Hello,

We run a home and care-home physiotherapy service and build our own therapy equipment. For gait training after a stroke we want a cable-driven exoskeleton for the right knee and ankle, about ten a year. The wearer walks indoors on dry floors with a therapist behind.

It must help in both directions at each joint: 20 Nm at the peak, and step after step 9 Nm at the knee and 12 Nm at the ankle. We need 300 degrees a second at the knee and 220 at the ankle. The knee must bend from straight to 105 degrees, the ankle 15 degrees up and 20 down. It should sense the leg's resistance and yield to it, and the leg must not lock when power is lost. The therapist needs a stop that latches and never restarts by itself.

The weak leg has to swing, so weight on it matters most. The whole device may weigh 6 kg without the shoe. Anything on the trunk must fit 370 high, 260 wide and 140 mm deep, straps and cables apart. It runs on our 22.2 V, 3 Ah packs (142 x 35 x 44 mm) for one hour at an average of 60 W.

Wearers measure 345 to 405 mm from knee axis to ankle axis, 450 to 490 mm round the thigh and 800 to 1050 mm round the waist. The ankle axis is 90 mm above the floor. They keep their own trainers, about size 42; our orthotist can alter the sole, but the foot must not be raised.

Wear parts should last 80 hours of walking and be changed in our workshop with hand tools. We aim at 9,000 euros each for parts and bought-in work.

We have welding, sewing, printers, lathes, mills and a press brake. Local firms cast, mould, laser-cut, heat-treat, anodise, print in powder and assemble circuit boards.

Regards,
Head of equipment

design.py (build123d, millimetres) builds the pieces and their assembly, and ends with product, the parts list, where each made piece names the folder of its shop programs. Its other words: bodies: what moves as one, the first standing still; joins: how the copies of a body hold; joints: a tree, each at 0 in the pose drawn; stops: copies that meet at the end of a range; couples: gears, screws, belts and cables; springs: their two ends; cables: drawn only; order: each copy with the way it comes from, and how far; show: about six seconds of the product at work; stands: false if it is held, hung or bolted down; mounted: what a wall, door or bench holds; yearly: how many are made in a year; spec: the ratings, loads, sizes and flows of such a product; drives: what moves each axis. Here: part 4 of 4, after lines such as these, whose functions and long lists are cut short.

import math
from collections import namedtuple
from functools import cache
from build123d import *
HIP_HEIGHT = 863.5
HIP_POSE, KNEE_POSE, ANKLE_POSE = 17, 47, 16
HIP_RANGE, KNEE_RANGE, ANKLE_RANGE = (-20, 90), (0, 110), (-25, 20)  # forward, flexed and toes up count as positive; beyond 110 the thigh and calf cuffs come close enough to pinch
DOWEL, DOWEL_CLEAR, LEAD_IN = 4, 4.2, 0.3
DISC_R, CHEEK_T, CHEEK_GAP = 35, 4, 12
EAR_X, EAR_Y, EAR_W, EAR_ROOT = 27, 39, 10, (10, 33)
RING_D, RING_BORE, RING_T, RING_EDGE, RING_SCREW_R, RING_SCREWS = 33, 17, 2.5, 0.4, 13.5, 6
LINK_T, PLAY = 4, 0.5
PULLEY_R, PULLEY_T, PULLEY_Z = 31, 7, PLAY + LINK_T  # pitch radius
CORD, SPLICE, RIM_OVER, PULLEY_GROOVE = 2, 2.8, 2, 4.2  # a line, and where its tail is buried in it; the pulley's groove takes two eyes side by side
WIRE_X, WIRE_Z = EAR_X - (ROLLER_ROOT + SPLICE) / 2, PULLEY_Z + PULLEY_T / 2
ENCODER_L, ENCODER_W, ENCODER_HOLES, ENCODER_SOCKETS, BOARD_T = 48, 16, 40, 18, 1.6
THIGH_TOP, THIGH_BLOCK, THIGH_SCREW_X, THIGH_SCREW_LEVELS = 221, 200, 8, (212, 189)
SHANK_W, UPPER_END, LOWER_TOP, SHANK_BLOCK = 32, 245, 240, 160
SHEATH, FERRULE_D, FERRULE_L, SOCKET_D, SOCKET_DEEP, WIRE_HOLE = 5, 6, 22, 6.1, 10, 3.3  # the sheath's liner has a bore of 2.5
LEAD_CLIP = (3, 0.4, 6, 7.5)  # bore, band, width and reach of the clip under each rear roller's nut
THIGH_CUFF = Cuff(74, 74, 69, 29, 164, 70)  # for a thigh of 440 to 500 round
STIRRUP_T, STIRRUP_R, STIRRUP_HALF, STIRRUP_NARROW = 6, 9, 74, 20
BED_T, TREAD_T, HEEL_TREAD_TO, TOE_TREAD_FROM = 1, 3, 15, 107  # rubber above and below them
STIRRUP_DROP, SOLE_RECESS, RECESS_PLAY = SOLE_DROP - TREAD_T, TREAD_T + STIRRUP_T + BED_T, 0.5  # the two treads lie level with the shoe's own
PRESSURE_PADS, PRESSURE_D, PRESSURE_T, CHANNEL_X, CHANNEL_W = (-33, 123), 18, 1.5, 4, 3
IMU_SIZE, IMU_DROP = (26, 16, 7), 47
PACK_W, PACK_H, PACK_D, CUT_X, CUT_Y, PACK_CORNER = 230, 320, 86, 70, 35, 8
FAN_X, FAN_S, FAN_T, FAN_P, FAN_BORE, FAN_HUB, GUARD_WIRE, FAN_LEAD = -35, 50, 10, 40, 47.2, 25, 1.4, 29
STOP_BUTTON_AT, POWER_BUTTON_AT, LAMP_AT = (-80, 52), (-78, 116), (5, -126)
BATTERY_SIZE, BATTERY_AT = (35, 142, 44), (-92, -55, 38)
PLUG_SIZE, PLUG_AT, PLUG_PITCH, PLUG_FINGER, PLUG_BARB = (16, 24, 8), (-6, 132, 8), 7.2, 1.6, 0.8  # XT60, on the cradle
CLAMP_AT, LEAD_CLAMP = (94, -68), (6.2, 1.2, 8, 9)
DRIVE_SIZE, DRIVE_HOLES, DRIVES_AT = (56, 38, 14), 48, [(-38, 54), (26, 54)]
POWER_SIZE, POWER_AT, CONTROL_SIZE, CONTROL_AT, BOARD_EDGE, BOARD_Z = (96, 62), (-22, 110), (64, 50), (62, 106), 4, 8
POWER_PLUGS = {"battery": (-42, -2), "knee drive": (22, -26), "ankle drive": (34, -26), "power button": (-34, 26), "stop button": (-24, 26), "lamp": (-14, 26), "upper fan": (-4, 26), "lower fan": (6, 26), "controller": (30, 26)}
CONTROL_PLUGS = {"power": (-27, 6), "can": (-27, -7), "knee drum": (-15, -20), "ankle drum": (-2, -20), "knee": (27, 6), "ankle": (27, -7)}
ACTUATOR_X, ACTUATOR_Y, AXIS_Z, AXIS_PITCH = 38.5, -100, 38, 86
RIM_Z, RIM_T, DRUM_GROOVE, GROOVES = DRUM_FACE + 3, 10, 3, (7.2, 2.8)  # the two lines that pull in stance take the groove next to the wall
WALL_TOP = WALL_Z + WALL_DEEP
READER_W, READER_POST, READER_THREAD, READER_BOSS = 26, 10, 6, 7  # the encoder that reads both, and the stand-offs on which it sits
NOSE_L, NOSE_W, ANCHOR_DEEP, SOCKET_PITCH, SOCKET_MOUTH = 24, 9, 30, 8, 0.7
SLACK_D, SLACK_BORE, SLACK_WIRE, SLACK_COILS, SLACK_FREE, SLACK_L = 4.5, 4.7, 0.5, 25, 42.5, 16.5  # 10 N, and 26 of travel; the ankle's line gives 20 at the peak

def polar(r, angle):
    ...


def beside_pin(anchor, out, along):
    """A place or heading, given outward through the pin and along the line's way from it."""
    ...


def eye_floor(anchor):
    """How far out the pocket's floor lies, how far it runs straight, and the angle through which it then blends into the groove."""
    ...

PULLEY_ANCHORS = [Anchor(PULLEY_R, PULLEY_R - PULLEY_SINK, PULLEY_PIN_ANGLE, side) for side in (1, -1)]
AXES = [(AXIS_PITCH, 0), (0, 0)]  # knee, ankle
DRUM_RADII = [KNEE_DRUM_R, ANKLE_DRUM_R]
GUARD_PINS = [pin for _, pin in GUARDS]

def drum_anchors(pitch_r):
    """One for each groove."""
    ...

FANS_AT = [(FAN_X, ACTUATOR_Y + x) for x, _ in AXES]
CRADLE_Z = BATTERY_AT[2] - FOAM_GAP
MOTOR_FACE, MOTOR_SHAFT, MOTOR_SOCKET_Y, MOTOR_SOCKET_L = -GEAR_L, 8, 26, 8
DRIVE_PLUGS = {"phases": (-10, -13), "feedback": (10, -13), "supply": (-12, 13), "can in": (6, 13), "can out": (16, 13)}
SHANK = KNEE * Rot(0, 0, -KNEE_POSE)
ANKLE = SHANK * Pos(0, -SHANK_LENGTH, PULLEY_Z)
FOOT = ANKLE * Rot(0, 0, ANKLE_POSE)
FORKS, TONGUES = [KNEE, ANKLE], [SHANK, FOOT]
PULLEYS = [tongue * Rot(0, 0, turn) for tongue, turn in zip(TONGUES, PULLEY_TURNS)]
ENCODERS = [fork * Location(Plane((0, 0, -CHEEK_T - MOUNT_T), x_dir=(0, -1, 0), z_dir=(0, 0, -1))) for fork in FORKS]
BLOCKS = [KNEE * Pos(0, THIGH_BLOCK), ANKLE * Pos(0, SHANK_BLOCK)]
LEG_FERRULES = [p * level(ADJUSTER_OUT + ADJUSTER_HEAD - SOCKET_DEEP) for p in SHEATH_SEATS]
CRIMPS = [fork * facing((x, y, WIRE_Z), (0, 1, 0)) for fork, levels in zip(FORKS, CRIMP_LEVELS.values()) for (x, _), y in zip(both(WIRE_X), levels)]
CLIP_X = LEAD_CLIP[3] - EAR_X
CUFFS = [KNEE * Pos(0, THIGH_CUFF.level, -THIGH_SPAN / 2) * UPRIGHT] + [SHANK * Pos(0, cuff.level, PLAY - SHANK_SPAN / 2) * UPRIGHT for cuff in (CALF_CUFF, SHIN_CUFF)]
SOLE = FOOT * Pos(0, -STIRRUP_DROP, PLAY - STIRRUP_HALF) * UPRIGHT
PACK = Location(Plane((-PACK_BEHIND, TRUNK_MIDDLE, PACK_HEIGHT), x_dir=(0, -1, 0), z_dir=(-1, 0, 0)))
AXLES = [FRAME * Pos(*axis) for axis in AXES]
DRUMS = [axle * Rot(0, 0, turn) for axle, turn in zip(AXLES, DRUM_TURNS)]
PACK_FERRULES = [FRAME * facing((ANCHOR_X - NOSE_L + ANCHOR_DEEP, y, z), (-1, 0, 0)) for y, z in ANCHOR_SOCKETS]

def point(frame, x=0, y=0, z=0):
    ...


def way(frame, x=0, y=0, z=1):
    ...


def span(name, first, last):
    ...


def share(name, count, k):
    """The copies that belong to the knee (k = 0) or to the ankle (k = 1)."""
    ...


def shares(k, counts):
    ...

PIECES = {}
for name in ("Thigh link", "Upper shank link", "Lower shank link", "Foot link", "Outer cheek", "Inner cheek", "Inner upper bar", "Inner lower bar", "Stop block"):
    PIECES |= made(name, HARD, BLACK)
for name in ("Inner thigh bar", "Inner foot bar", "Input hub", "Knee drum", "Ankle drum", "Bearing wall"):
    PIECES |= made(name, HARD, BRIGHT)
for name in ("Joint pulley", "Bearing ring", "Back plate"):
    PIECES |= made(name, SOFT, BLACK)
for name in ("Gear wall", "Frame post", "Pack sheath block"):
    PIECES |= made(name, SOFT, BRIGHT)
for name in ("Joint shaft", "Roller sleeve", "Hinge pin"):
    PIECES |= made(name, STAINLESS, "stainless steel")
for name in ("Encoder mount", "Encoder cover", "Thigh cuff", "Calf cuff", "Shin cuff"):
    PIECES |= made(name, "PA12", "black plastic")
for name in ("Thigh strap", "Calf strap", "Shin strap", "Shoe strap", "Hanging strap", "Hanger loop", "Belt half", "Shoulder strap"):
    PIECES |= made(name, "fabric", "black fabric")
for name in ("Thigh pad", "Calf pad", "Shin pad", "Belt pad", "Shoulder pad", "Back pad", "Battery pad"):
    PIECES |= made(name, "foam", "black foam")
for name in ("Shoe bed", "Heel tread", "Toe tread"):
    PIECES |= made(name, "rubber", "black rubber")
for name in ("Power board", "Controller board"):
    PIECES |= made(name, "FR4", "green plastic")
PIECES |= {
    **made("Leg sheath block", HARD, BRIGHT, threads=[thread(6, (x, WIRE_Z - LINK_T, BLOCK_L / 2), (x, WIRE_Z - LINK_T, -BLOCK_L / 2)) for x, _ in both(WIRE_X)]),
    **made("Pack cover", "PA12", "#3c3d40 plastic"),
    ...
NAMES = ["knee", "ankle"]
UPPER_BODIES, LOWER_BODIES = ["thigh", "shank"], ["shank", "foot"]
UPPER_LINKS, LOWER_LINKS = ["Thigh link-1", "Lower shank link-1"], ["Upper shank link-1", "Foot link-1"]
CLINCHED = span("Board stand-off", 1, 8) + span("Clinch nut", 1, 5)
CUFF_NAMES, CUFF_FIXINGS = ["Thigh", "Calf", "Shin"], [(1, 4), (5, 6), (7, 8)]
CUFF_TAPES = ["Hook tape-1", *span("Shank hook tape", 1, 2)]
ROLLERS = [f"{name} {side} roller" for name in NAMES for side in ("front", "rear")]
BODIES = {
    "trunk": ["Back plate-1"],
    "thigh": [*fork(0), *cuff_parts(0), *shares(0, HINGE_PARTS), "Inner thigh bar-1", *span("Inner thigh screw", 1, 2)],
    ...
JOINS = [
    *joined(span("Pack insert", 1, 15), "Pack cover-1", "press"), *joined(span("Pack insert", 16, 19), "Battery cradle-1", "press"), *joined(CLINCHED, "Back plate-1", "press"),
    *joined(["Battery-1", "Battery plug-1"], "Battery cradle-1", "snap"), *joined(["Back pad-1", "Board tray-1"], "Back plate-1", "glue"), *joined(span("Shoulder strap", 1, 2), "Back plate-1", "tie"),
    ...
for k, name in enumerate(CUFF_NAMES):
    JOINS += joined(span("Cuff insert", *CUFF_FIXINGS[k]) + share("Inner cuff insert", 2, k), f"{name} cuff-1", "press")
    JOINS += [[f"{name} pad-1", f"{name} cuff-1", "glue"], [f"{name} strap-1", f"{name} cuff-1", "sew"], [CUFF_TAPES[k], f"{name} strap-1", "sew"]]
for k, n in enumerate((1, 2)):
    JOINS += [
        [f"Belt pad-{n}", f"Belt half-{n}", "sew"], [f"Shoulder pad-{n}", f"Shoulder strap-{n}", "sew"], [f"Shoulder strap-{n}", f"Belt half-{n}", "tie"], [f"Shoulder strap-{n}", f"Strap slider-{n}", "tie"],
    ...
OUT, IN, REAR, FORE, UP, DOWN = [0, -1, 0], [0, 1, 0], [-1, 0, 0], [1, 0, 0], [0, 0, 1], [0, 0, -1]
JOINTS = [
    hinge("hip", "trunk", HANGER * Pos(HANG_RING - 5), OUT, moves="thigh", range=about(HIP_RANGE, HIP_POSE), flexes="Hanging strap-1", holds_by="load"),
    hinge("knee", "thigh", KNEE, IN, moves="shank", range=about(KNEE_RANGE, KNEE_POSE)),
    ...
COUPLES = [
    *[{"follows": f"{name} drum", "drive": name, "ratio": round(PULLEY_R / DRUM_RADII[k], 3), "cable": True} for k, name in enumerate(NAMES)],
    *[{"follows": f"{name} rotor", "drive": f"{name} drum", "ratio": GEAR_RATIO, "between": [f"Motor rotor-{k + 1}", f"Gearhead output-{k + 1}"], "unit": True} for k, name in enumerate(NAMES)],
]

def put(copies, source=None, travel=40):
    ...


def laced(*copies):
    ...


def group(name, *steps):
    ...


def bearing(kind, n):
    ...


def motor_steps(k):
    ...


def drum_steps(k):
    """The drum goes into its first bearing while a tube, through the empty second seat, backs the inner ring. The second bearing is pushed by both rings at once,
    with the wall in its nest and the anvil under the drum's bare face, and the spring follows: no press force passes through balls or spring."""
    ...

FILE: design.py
def joint_steps(k):
    """One driven joint, from its inner cheek outward."""
    n, down = k + 1, way(BLOCKS[k], 0, 1, 0)
    return [group(f"tongue {n}", put(f"Joint pulley-{n}"), put(f"Joint shaft-{n}", OUT), put(shares(k, {"Pulley dowel": 1, "Pulley pin": 1}), OUT), put(LOWER_LINKS[k], IN), put(share("Pulley screw", 4, k), IN),
                  put(f"Encoder magnet-{n}", IN)),
            group(f"cheek {n}", put(f"Outer cheek-{n}"), put(bearing("Joint", 2 * n), OUT), put(f"Bearing ring-{n}", OUT), put(share("Ring screw", RING_SCREWS, k), OUT)),
            put(f"Inner cheek-{n}"), put(bearing("Joint", 2 * n - 1), IN), put(shares(k, {"Neck dowel": 2, "Stop block": 2}), OUT), put(share("Stop screw", 4, k), OUT), put(UPPER_LINKS[k], OUT), put(f"@tongue {n}", OUT),
            put(share("Roller sleeve", 2, k), OUT), put(share("Wire roller", 2, k), OUT), put(f"@cheek {n}", OUT), put(shares(k, {"Neck bolt": 5, "Roller bolt": 2}), OUT), put(f"Lead clip-{n}", IN), put(shares(k, {"Neck nut": 5, "Roller nut": 2}), IN),
            put(f"Centre washer-{n}", OUT), put(f"Centre screw-{n}", OUT), put(f"Encoder mount-{n}", IN), put(f"Joint encoder-{n}", IN), put(f"Encoder cover-{n}", IN), put(share("Encoder screw", 2, k), IN),
            put(f"Leg sheath block-{n}", OUT), put(share("Leg block screw", 2, k), IN), put(share("Adjuster nut", 2, k), down), put(share("Barrel adjuster", 2, k), down), put(share("Ferrule", 2, k + 2), down),
            put(share("Line sleeve", 2, k), OUT)]


def cuff_steps(k):
    name = CUFF_NAMES[k]
    return group(f"{name} cuff", put(f"{name} cuff-1"), put(span("Cuff insert", *CUFF_FIXINGS[k]), OUT), put(share("Inner cuff insert", 2, k), IN), put(f"{name} pad-1", way(CUFFS[k], 1, 0, 0), 110),
                 *laced(f"{name} strap-1", CUFF_TAPES[k]))


def hinge_steps(k, black, bright):
    n = k + 1
    return group(f"hinge {n}", put(black), put(f"Hinge bush-{n}", IN), put(bright, IN), put(f"Hinge pin-{n}", IN), put(f"Hinge washer-{n}", OUT), put(f"Hinge screw-{n}", OUT))


SOLE_UP, SOLE_DOWN = way(SOLE), way(SOLE, 0, 0, -1)
# Each line is spliced round its drum's pin, drawn through block, sheath, adjuster and sleeve, and spliced round its pulley's pin while the outer cheek is off; the leads go in before the cover.
# Pads and hook tapes are stitched to their straps first, and the hanging strap is drawn through its ring last
ORDER = [
    group("drum side", put("Bearing wall-1"), put(span("Guard pin", 1, len(GUARD_PINS)), OUT), put("Pack sheath block-1", IN), put(span("Pack block screw", 1, 2), OUT), *drum_steps(0), *drum_steps(1), put(span("Slack spring", 1, 4), DOWN, 50),
          put(span("Ferrule", 1, 4), DOWN)),
    group("actuators", put("Gear wall-1"), put(span("Frame post", 1, 2), OUT), put(span("Post screw", 1, 2), IN), *motor_steps(0), *motor_steps(1), put("Frame post-3", OUT), put("Post screw-3", IN),
          put("@drum side", OUT, 60), put([*span("Post screw", 4, 5), "Rib screw-1"], OUT), put(span("Encoder stand-off", 1, 4), OUT), put(span("Drum encoder", 1, 2), OUT), put(span("Drum encoder screw", 1, 4), OUT)),
    group("cradle", put("Battery cradle-1"), put(span("Pack insert", 16, 19), FORE), put(span("Battery pad", 1, 2), REAR, 60)),
    group("cover", put("Pack cover-1"), put(span("Pack insert", 1, 7), FORE), put(span("Pack insert", 8, 15), REAR), *[put([f"Fan frame-{n}", f"Fan rotor-{n}"], REAR) for n in (1, 2)], put(span("Fan guard", 1, 2), REAR),
          put(span("Fan screw", 1, 8), REAR), put(["Emergency stop body-1", "Emergency stop head-1"], REAR), put(["Power button-1", "Lamp-1"], REAR), put(["Emergency stop nut-1", "Power button nut-1", "Lamp nut-1"], FORE, 100),
          put("Emergency stop contacts-1", FORE, 100)),
    group("knee", *joint_steps(0)),
    group("ankle", *joint_steps(1)),
    *[cuff_steps(k) for k in range(3)],
    hinge_steps(0, "Inner upper bar-1", "Inner thigh bar-1"),
    hinge_steps(1, "Inner lower bar-1", "Inner foot bar-1"),
    group("stirrup", put("Stirrup-1"), put(["Shoe bed-1", *span("Pressure pad", 1, 2)], SOLE_UP), put(["Heel tread-1", "Toe tread-1"], SOLE_DOWN)),
    group("leg", put("@knee"), put("@Calf cuff", IN), put("@Shin cuff", IN), put(span("Cuff screw", 5, 8), OUT), put("@ankle", OUT, 60), put(span("Lap screw", 1, 3), OUT), put("Inertial sensor-1", IN),
          put("@stirrup", SOLE_DOWN), put(span("Stirrup bolt", 1, 2), OUT), put(span("Stirrup nut", 1, 2), IN, 15), put("Hanging strap-1", IN), put("@Thigh cuff", IN), put(span("Cuff screw", 1, 4), OUT),
          put("@hinge 1", IN), put(span("Inner thigh screw", 1, 2) + span("Inner cuff screw", 1, 4), IN), put("@hinge 2", IN), put(span("Inner lap screw", 1, 2) + span("Inner foot bolt", 1, 2), IN),
          put(span("Inner foot nut", 1, 2), OUT, 15), {"put": ["Shoe-1"], "path": [[(SOLE_RECESS + 3) * v for v in SOLE_UP], [320 * v for v in way(SOLE, 1, 0, 0)]]}, *laced("Shoe strap-1", "Shoe hook tape-1", "Hook tape-2")),
    put("Back plate-1"), put(CLINCHED, FORE), put("Lead clamp-1", REAR), put("Clamp screw-1", REAR), put(["Buckle socket-1", "Buckle plug-1"], FORE), put(span("Strap slider", 1, 2), FORE),
    *laced(*span("Belt half", 1, 2), *span("Shoulder strap", 1, 2), *span("Belt pad", 1, 2), *span("Shoulder pad", 1, 2)), put("Hanger ring-1", OUT), *laced("Hanger loop-1"),
    put("@actuators", REAR, 90), put("@cradle", REAR, 90), put(span("Frame screw", 1, 6) + span("Plate screw", 8, 11), FORE), put(span("Servo drive", 1, 2), REAR, 90), put(span("Drive screw", 1, 4), REAR, 90),
    put("Board tray-1", REAR, 90), put(["Power board-1", "Controller board-1"], REAR, 90), put(span("Board screw", 1, 8), REAR, 90), put("Back pad-1", FORE), put("@cover", REAR, 100), put(span("Plate screw", 1, 7), FORE),
    put("Battery-1", REAR, 60), {"put": ["Battery plug-1"], "path": [[-12, 0, 0], [0, 40, 0]]}, put("@leg", UP, 60),
]


def stop(body, frame, where, heading):
    return [body, point(frame, *where), way(frame, *heading)]


def cable(d, finish, *stops):
    return {"d": d, "finish": finish, "through": list(stops)}


def eye(body, wheel, anchor, z):
    """From the throat of a spliced eye over its pin, round it, and back along the floor of the pocket."""
    (floor, straight, sweep), bend = eye_floor(anchor), (DOWEL + CORD) / 2
    throat, onward, r = polar(anchor.pitch_r, sweep), polar(1, sweep + 90), anchor.pin_r
    rows = [(throat, -onward), (Vector(r + bend, 0), Vector(0, -1)), (Vector(r, -bend), Vector(-1, 0)), (Vector(r - bend, 0), Vector(0, 1)), (Vector(floor + CORD / 2, straight), Vector(0, 1)), (throat, onward)]
    return [stop(body, wheel, (*tuple(beside_pin(anchor, p.X, p.Y))[:2], z), tuple(beside_pin(anchor, h.X, h.Y))) for p, h in rows]


def wound(fixed, frame, turning, wheel, anchor, z, start, aside=0):
    """A line from where it meets a pulley or drum at the angle start, round the groove, to its eye."""
    turn = math.degrees(math.atan2(*reversed(tuple((frame.inverse() * wheel * Pos(1, 0)).position - (frame.inverse() * wheel).position)[:2])))
    sense = -anchor.side
    wrap = sense * (anchor.angle - sense * eye_floor(anchor)[2] + turn - start) % 360
    steps = math.ceil(wrap / 30)
    angles = [start + sense * wrap * k / steps for k in range(steps)]
    return [stop(fixed, frame, (*tuple(polar(anchor.pitch_r, a))[:2], z), tuple(polar(1, a + 90 * sense))) for a in angles] + eye(turning, wheel, anchor, z + aside)


def leg_line(k, side):
    """From the ferrule down beside the link, through the sleeve, past the greased roller, and round the pulley."""
    frame, body, n = FORKS[k], UPPER_BODIES[k], 2 * k + (side < 0)
    lean = math.degrees(math.atan2(EAR_Y, EAR_X) - math.acos((PULLEY_R + EAR_X - WIRE_X) / math.hypot(EAR_X, EAR_Y)))
    return [stop(body, LEG_FERRULES[n], (0, 0, 1), (0, 0, -1)), stop(body, CRIMPS[n], (0, 0, 0), (0, 0, -1)), stop(body, frame, (side * WIRE_X, EAR_Y + 1, WIRE_Z), (0, -1, 0)),
            *wound(body, frame, LOWER_BODIES[k], PULLEYS[k], PULLEY_ANCHORS[side < 0], WIRE_Z, 90 - side * (90 - lean), side * CORD / 2)]


def drum_line(k, side):
    """From the eye in the drum to the ferrule in the pack's sheath block."""
    stops = [stop("trunk", PACK_FERRULES[2 * k + (side < 0)], (0, 0, 1), (0, 0, -1)),
             *wound("trunk", AXLES[k], f"{NAMES[k]} drum", DRUMS[k], drum_anchors(DRUM_RADII[k])[side < 0], RIM_Z + GROOVES[side < 0], 90 * side)]
    return [[body, where, [-v for v in heading]] for body, where, heading in reversed(stops)]


def free(body, *rows):
    """Places and headings in the air, measured from the hip."""
    return [stop(body, Pos(0, 0, HIP_HEIGHT), row[:3], row[3:]) for row in rows]


def loop(n):
    """Out of the pack and round the hip, as the n-th line of the bundle."""
    return free("trunk", (-106 + 4 * n, -112, 30 + 7 * n, 0.51, -0.79, -0.34), (40, -263, -22 + 8 * n, 0.71, -0.67, -0.21), (262, -354 - 3 * n, -122 + 8 * n, 0.65, 0.5, -0.57))


# Each line: its joint, its side on the drum, its side on the leg, and its way from the loop to the adjuster
LINES = [
    (0, 1, 1, free("thigh", (268, -177, -140, -0.59, 0.74, 0.33), (157, -99, -100, -0.91, 0.39, 0.16), (86, -80, -130, -0.62, 0.12, -0.77))),
    (0, -1, -1, free("thigh", (266, -183, -164, -0.61, 0.77, 0.17), (141, -97, -134, -0.87, 0.43, 0.24), (42, -78, -151, -0.57, 0, -0.82))),
    (1, -1, 1, free("thigh", (264, -204, -180, -0.73, 0.68, 0.09), (104, -125, -151, -0.96, 0.29, 0), (-15, -110, -255, -0.1, 0, -1), (19, -99, -402, 0.35, 0.09, -0.93))
     + [stop("shank", SHANK, (-5, -122, 16), (0.73, -0.67, -0.1))]),
    (1, 1, -1, free("thigh", (263, -196, -152, -0.72, 0.69, 0.12), (95, -117, -127, -0.97, 0.26, 0), (-26, -103, -244, 0, 0, -1), (4, -95, -404, 0.26, 0.07, -0.96))
     + [stop("shank", SHANK, (-44, -125, 17), (0.63, -0.77, -0.1))]),
]


def sheath(n):
    k, on_drum, on_leg, between = LINES[n]
    start, end = PACK_FERRULES[2 * k + (on_drum < 0)], LEG_FERRULES[2 * k + (on_leg < 0)]
    return [*(stop("trunk", start, (0, 0, z), (0, 0, 1)) for z in (FERRULE_L, ANCHOR_DEEP)), *loop(n), *between, stop(UPPER_BODIES[k], end, (0, 0, FERRULE_L), (0, 0, -1))]


# Each line is one length of 2 mm twelve-strand Dyneema SK99, pre-stretched, which breaks at 4800 N. At each end it is spliced round a steel pin: a locked eye, with its tapered tail
# buried for 80 in the pack and up to the sleeve on the leg, clear of the liner. The splices keep 80 percent of its strength; they are drawn no thicker than the line
BOWDEN = [c for n, (k, on_drum, on_leg, _) in enumerate(LINES) for c in (cable(SHEATH, "black rubber", *sheath(n)), cable(CORD, "light grey plastic", *drum_line(k, on_drum), *sheath(n), *leg_line(k, on_leg)))]


def routed(body, frame, radius, *corners):
    """A lead along straights from corner to corner, with bends of that radius between them."""
    points = [Vector(*c) for c in corners]
    ways = [(b - a).normalized() for a, b in zip(points, points[1:])]
    stops = [(points[0], ways[0])]
    for corner, before, after in zip(points[1:], ways, ways[1:]):
        back = radius * math.tan(math.radians(before.get_angle(after) / 2))
        stops += [(corner - before * back, before), (corner + after * back, after)]
    return [stop(body, frame, tuple(where), tuple(heading)) for where, heading in stops + [(points[-1], ways[-1])]]


def lead(d, finish, *corners):
    return cable(d, finish, *routed("trunk", PACK, 3.3 * d, *corners))


def twin(d, first, last, *corners):
    """A red and a black core; first and last lead from the middle to the plus terminal at each end."""
    between = [tuple(0.4 * d * (math.copysign(1, v) if v else 1) for v in last)] * (len(corners) - 4)
    return [lead(d, finish, *[tuple(Vector(*c) + Vector(*by) * side) for c, by in zip(corners, [first, first, *between, last, last])]) for side, finish in ((1, RED), (-1, DARK))]


def rise(origin, offset, low, high):
    """Straight up from a plug."""
    return [(origin[0] + offset[0], origin[1] + offset[1], z) for z in (low, high)]


def from_power(name, z):
    return rise(POWER_AT, POWER_PLUGS[name], BOARD_Z + BOARD_T, z)


def from_controller(name, z):
    return rise(CONTROL_AT, CONTROL_PLUGS[name], BOARD_Z + BOARD_T, z)


def from_drive(k, name, z):
    return rise(DRIVES_AT[k], DRIVE_PLUGS[name], DRIVE_SIZE[2], z)


def to_motor(k, x, side):
    """Along the pack at x, and into one half of the motor's socket."""
    y, z = ACTUATOR_Y + AXES[k][0] + 4.5 * side, AXIS_Z + MOTOR_SOCKET_Y
    return [(x, y, z), (ACTUATOR_X + MOTOR_FACE + MOTOR_SOCKET_L, y, z)]


def to_drum_encoder(k, z):
    """Along the cover's side and into the encoder's socket; neither end moves."""
    x, y = ACTUATOR_X + WALL_TOP + READER_POST + BOARD_T + 1.5, ACTUATOR_Y + AXES[k][0]
    return lead(2, GREY, *from_controller(f"{NAMES[k]} drum", z), (x, 40, z), (x, y, z), (x, y, AXIS_Z + READER_W / 2))


def to_fan(k, x):
    y, z = FANS_AT[k][1], PACK_D + FAN_T / 2
    return [(x, y - FAN_LEAD, 76), (FAN_X, y - FAN_LEAD, 76), (FAN_X, y - FAN_LEAD, z), (FAN_X, y - FAN_S / 2, z)]


def to_leg(k):
    """From the controller through the clamp and the notch, and round the hip with the sheaths."""
    x, z = CLAMP_AT[0] + (k - 0.5) * SENSOR_LEAD, LEAD_CLAMP[0] / 2 + LEAD_CLAMP[1]
    start = from_controller(NAMES[k], 44 - 12 * k)
    return routed("trunk", PACK, 10, *start, (x, 68, start[1][2]), (x, 68, z), (x, -PACK_H / 2 - 10, z)) + loop(4 + k)


def beside(stops):
    """Taped along a sheath, on the side toward the leg."""
    return [[body, [x, round(y + SHEATH, 3), z], heading] for body, (x, y, z), heading in stops]


def encoder_socket(k, side, way_out):
    return stop(UPPER_BODIES[k], ENCODERS[k], (side * ENCODER_SOCKETS / 2, ENCODER_W / 2, BOARD_T + 1.5), (0, way_out, 0))


def to_encoder(k, *upper):
    """Down behind the link's rear edge, and through the clip."""
    body, frame, z = UPPER_BODIES[k], FORKS[k], -CHEEK_T - LEAD_CLIP[0] / 2 - LEAD_CLIP[1]
    downward = [*upper, (-22, 105, -3), (CLIP_X, EAR_Y + 14, z), (CLIP_X, EAR_Y - 3, z), (-22, 19, -11.1)]
    return [*(stop(body, frame, where, (0, -1, 0)) for where in downward), stop(body, frame, (-12, ENCODER_SOCKETS / 2, -11.1), (1, 0, 0)), encoder_socket(k, -1, -1)]


def to_pad(k, core):
    """One of two cores, from the inertial sensor down to the stirrup, across it, and along a channel of the bed."""
    x, z, y = PRESSURE_PADS[k], STIRRUP_T + BED_T / 2, PLAY - STIRRUP_HALF + STIRRUP_T + 0.5
    side = math.copysign(CHANNEL_X + core, x)
    return routed("foot", SOLE, 3, (side, y, STIRRUP_DROP - IMU_DROP - IMU_SIZE[1] / 2), (side, y, z + STIRRUP_R), (side, y + STIRRUP_R, z), (side, -core, z), (x - math.copysign(PRESSURE_D / 2, x), -core, z))


RED, DARK, GREY = "#d9481c plastic", "black rubber", "grey plastic"
BATTERY_LEAD, DRIVE_LEAD, SENSOR_LEAD = 4.4, 3, 3
PH_PIN, XH_PIN, VH_PIN, XT30_PIN = (-2 / 2, 0, 0), (-2.5 / 2, 0, 0), (-3.96 / 2, 0, 0), (5 / 2, 0, 0)  # from the middle of a two-pin plug (JST PH, XH and VH; XT30) to its plus
PLUG_X, PLUG_Y, PLUG_Z = BATTERY_AT[0] + PLUG_AT[0], BATTERY_AT[1] + PLUG_AT[1], CRADLE_Z + PLUG_AT[2] + PLUG_SIZE[2] / 2
BATTERY_END, BATTERY_LEAD_Z, POLE = BATTERY_AT[1] + BATTERY_SIZE[1] / 2, BATTERY_AT[2] + 27, (PLUG_PITCH / 2, 0, 0)
LEADS = [
    *twin(BATTERY_LEAD, POLE, POLE, (PLUG_X, BATTERY_END, BATTERY_LEAD_Z), (PLUG_X, BATTERY_END + 16, BATTERY_LEAD_Z), (PLUG_X, PLUG_Y - 26, PLUG_Z), (PLUG_X, PLUG_Y - PLUG_SIZE[1] / 2, PLUG_Z)),
    *[lead(BATTERY_LEAD, finish, (PLUG_X + side * POLE[0], PLUG_Y + PLUG_SIZE[1] / 2, PLUG_Z), (PLUG_X + side * POLE[0], POWER_AT[1] + POWER_PLUGS["battery"][1] - side * POLE[0], PLUG_Z),
           *[(x, y - side * POLE[0], z) for x, y, z in from_power("battery", PLUG_Z)[::-1]])
      for side, finish in ((1, RED), (-1, DARK))],
    *[c for k, name in enumerate(NAMES) for c in twin(DRIVE_LEAD, XT30_PIN, XT30_PIN, *from_power(f"{name} drive", 30), *from_drive(k, "supply", 30)[::-1])],
    lead(4.5, DARK, *from_drive(0, "phases", 64), (-2, 22, 64), *to_motor(0, -2, 1)),
    lead(3.5, GREY, *from_drive(0, "feedback", 50), (6, 26, 64), *to_motor(0, 6, -1)),
    lead(4.5, DARK, *from_drive(1, "phases", 64), *to_motor(1, 16, 1)),
    lead(3.5, GREY, *from_drive(1, "feedback", 64), (24, 8, 64), *to_motor(1, 24, -1)),
    lead(2.5, GREY, *from_controller("can", 34), *from_drive(1, "can out", 34)[::-1]),
    lead(2.5, GREY, *from_drive(1, "can in", 42), *from_drive(0, "can out", 42)[::-1]),
    lead(3.5, GREY, *from_power("controller", 34), *from_controller("power", 34)[::-1]),
    *[to_drum_encoder(k, z) for k, z in enumerate((60, 66))],
    # The leads to the cover have slack enough for it to be lifted by 150 and their plugs to be reached
    *[c for k, (name, x) in enumerate((("upper fan", -8), ("lower fan", -4))) for c in twin(1.1, PH_PIN, (-0.6, 0, 0), *from_power(name, 76), (x + 40, 96, 76), (x, 70, 76), *to_fan(k, x))],
    *twin(1.4, VH_PIN, (0, 6.5, 0), *from_power("stop button", 46), (-46, 90, 46), (10, 90, 46), (10, 76, 46), (-60, 76, 46), *rise(STOP_BUTTON_AT, (0, 0), PACK_D - 34, 46)[::-1]),
    *twin(1.4, XH_PIN, (-2.4, 0, 0), *from_power("power button", 51), (-56, 96, 51), (0, 96, 51), (0, 116, 56), *rise(POWER_BUTTON_AT, (0, 0), PACK_D - 23, 56)[::-1]),
    *twin(1.1, PH_PIN, (-1.6, 0, 0), *from_power("lamp", 80), (30, 60, 80), (30, LAMP_AT[1], 80), (30, LAMP_AT[1], 57), *rise(LAMP_AT, (0, 0), PACK_D - 21, 57)[::-1]),
    *[cable(SENSOR_LEAD, RED, *to_leg(k), *beside(LINES[2 * k + 1][3]), *to_encoder(k, *upper))
      for k, upper in enumerate(([(-29, THIGH_TOP + 8, 1), (-29, THIGH_CUFF.level, 1)], [(-22, SHANK_BLOCK + 10, -3)]))],
    cable(2.5, DARK, encoder_socket(1, 1, 1), stop("shank", ANKLE, (-16, -ENCODER_SOCKETS / 2, -11.1), (-1, 0, 0)), stop("foot", FOOT, (-36, -32, -8), (0, -1, 0.2)),
          stop("foot", FOOT, (-20, -IMU_DROP, -3), (1, 0, 0)), stop("foot", FOOT, (-IMU_SIZE[0] / 2, -IMU_DROP, -3), (1, 0, 0))),
    *[cable(0.8, finish, *to_pad(k, core)) for k in (0, 1) for core, finish in ((0.6, RED), (-0.6, DARK))],
]


def pose(hip, knee, ankle, seconds):
    turns = {"hip": hip - HIP_POSE, "knee": knee - KNEE_POSE, "ankle": ankle - ANKLE_POSE}
    rolled = [round(angle * PULLEY_R / (EAR_X - WIRE_X)) for angle in (turns["knee"], -turns["ankle"])]
    return {"move": turns | {name: rolled[k // 2] for k, name in enumerate(ROLLERS)}, "seconds": seconds}


# Late swing, heel strike, foot flat, mid stance, heel off, toe off, early swing
STRIDE = [pose(34, 44, 13, 0.3), pose(28, 4, 2, 0.4), pose(27, 23, -3, 0.3), pose(19, 41, 19, 0.4), pose(-10, 24, 19, 0.5), pose(-14, 48, -12, 0.35), pose(12, 68, 14, 0.4), pose(HIP_POSE, KNEE_POSE, ANKLE_POSE, 0.25)]

product = {
    "name": "Cable-driven knee-ankle exoskeleton",
    "yearly": 10,
    "pieces": PIECES,
    "bodies": BODIES,
    "joins": JOINS,
    "joints": JOINTS,
    "stops": [{"joint": name, "at": limit - drawn, "between": [LOWER_LINKS[k], f"Stop block-{n}"]}
              for k, name, drawn, limits, blocks in ((0, "knee", KNEE_POSE, KNEE_RANGE, (1, 2)), (1, "ankle", ANKLE_POSE, ANKLE_RANGE, (4, 3))) for limit, n in zip(limits, blocks)],
    "couples": COUPLES,
    # Each stands between its socket's floor and a ferrule, which the line's preload of 20 to 50 N holds down; both ends are listed on the trunk
    "springs": [{"copy": f"Slack spring-{n}", "from": ["trunk", point(seat, z=-SLACK_L)], "to": ["trunk", point(seat)]} for n, seat in enumerate(PACK_FERRULES, 1)],
    # 0.4 N m x 43 x 0.72 in the gearhead is 12.4 N m, times the ratio of pulley to drum. Dyneema in PTFE-lined sheath passes 0.69 through the knee's 425 degrees of bends, 0.66 through the ankle's 475.
    # That takes a friction of 0.05, which is assumed; worn to 0.10, the lines leave 8 and 9 N m rated.
    # At the peak the gearheads give 21.5 and 17.6 of their 22.5 N m, and the motors take 13.2 and 10.8 A; the drives' 20 A leave 70 rad/s2 at each joint for the rotors.
    # At its drum the knee's line carries 11 percent of its breaking load rated and 19 at the peak, round 23 of its diameters; the ankle's 14 and 20, round 18. They are renewed every 100 hours, an estimate.
    "drives": [{"joint": "knee", "by": ["Motor stator-1", "Motor rotor-1"], "rated": 10.5, "peak": 20, "speed": 350, "brake": False},
               {"joint": "ankle", "by": ["Motor stator-2", "Motor rotor-2"], "rated": 14, "peak": 20, "speed": 250, "brake": False}],
    # Battery, 22.2 V, through its XT60 to the power board, by 4 mm2 silicone cores; there a 30 A blade fuse feeds the motor rail, and a 2 A fuse the logic.
    # Motor rail, 22.2 V 30 A, behind a 30 A relay and three MOSFETs in series with it. The relay closes first and charges the rail through 22 ohms, so it switches 1.2 A at most.
    # 1.5 mm2 cores take 15 A to each servo drive, and from each a three-core phase lead and a Hall and encoder lead go to its motor. There are no brakes.
    # 12 V 1 A, behind the power button: two fans (0.1 A each), the lamp, and the stop button's NC contact, which feeds both the relay's coil and the MOSFETs' gate driver.
    # The controller switches each of the two, and reads back the stop loop and the rail: it tries both at every start, and keeps them off after a stop until it is started again.
    # It also blinks the lamp to call for a fresh pack, at the rail voltage where the loaded knee slows to 300 degrees a second.
    # The power button's plug is a JST XH and the stop button's a latching JST VH, so each fits its own socket only; the lamp and the fans share JST PH and one pin-out.
    # 5 V 1 A, behind the power button, so the logic outlives a stop: the controller, CAN to both drives in a chain, and four-core RS-485 leads to the two drum encoders,
    # and to the knee and ankle encoders; the last goes on to the inertial sensor, which reads the two pressure pads.
    # A drum encoder stands still on the bearing wall. It reads its spring's twist as the angle between the gearhead's shaft and the drum, zeroed over the whole travel with slack lines.
    "cables": BOWDEN + LEADS,
    "order": ORDER,
    "show": 2 * STRIDE,
    "stands": False,
    "mounted": ["Back pad-1"],  # it is worn: the wearer's back and leg carry it
    "spec": {"grams": 4500, "volts": 22.2, "watts": 60, "run_hours": 1, "loads": [{"joint": "knee", "newton_metres": 20}, {"joint": "ankle", "newton_metres": 20}]},
}
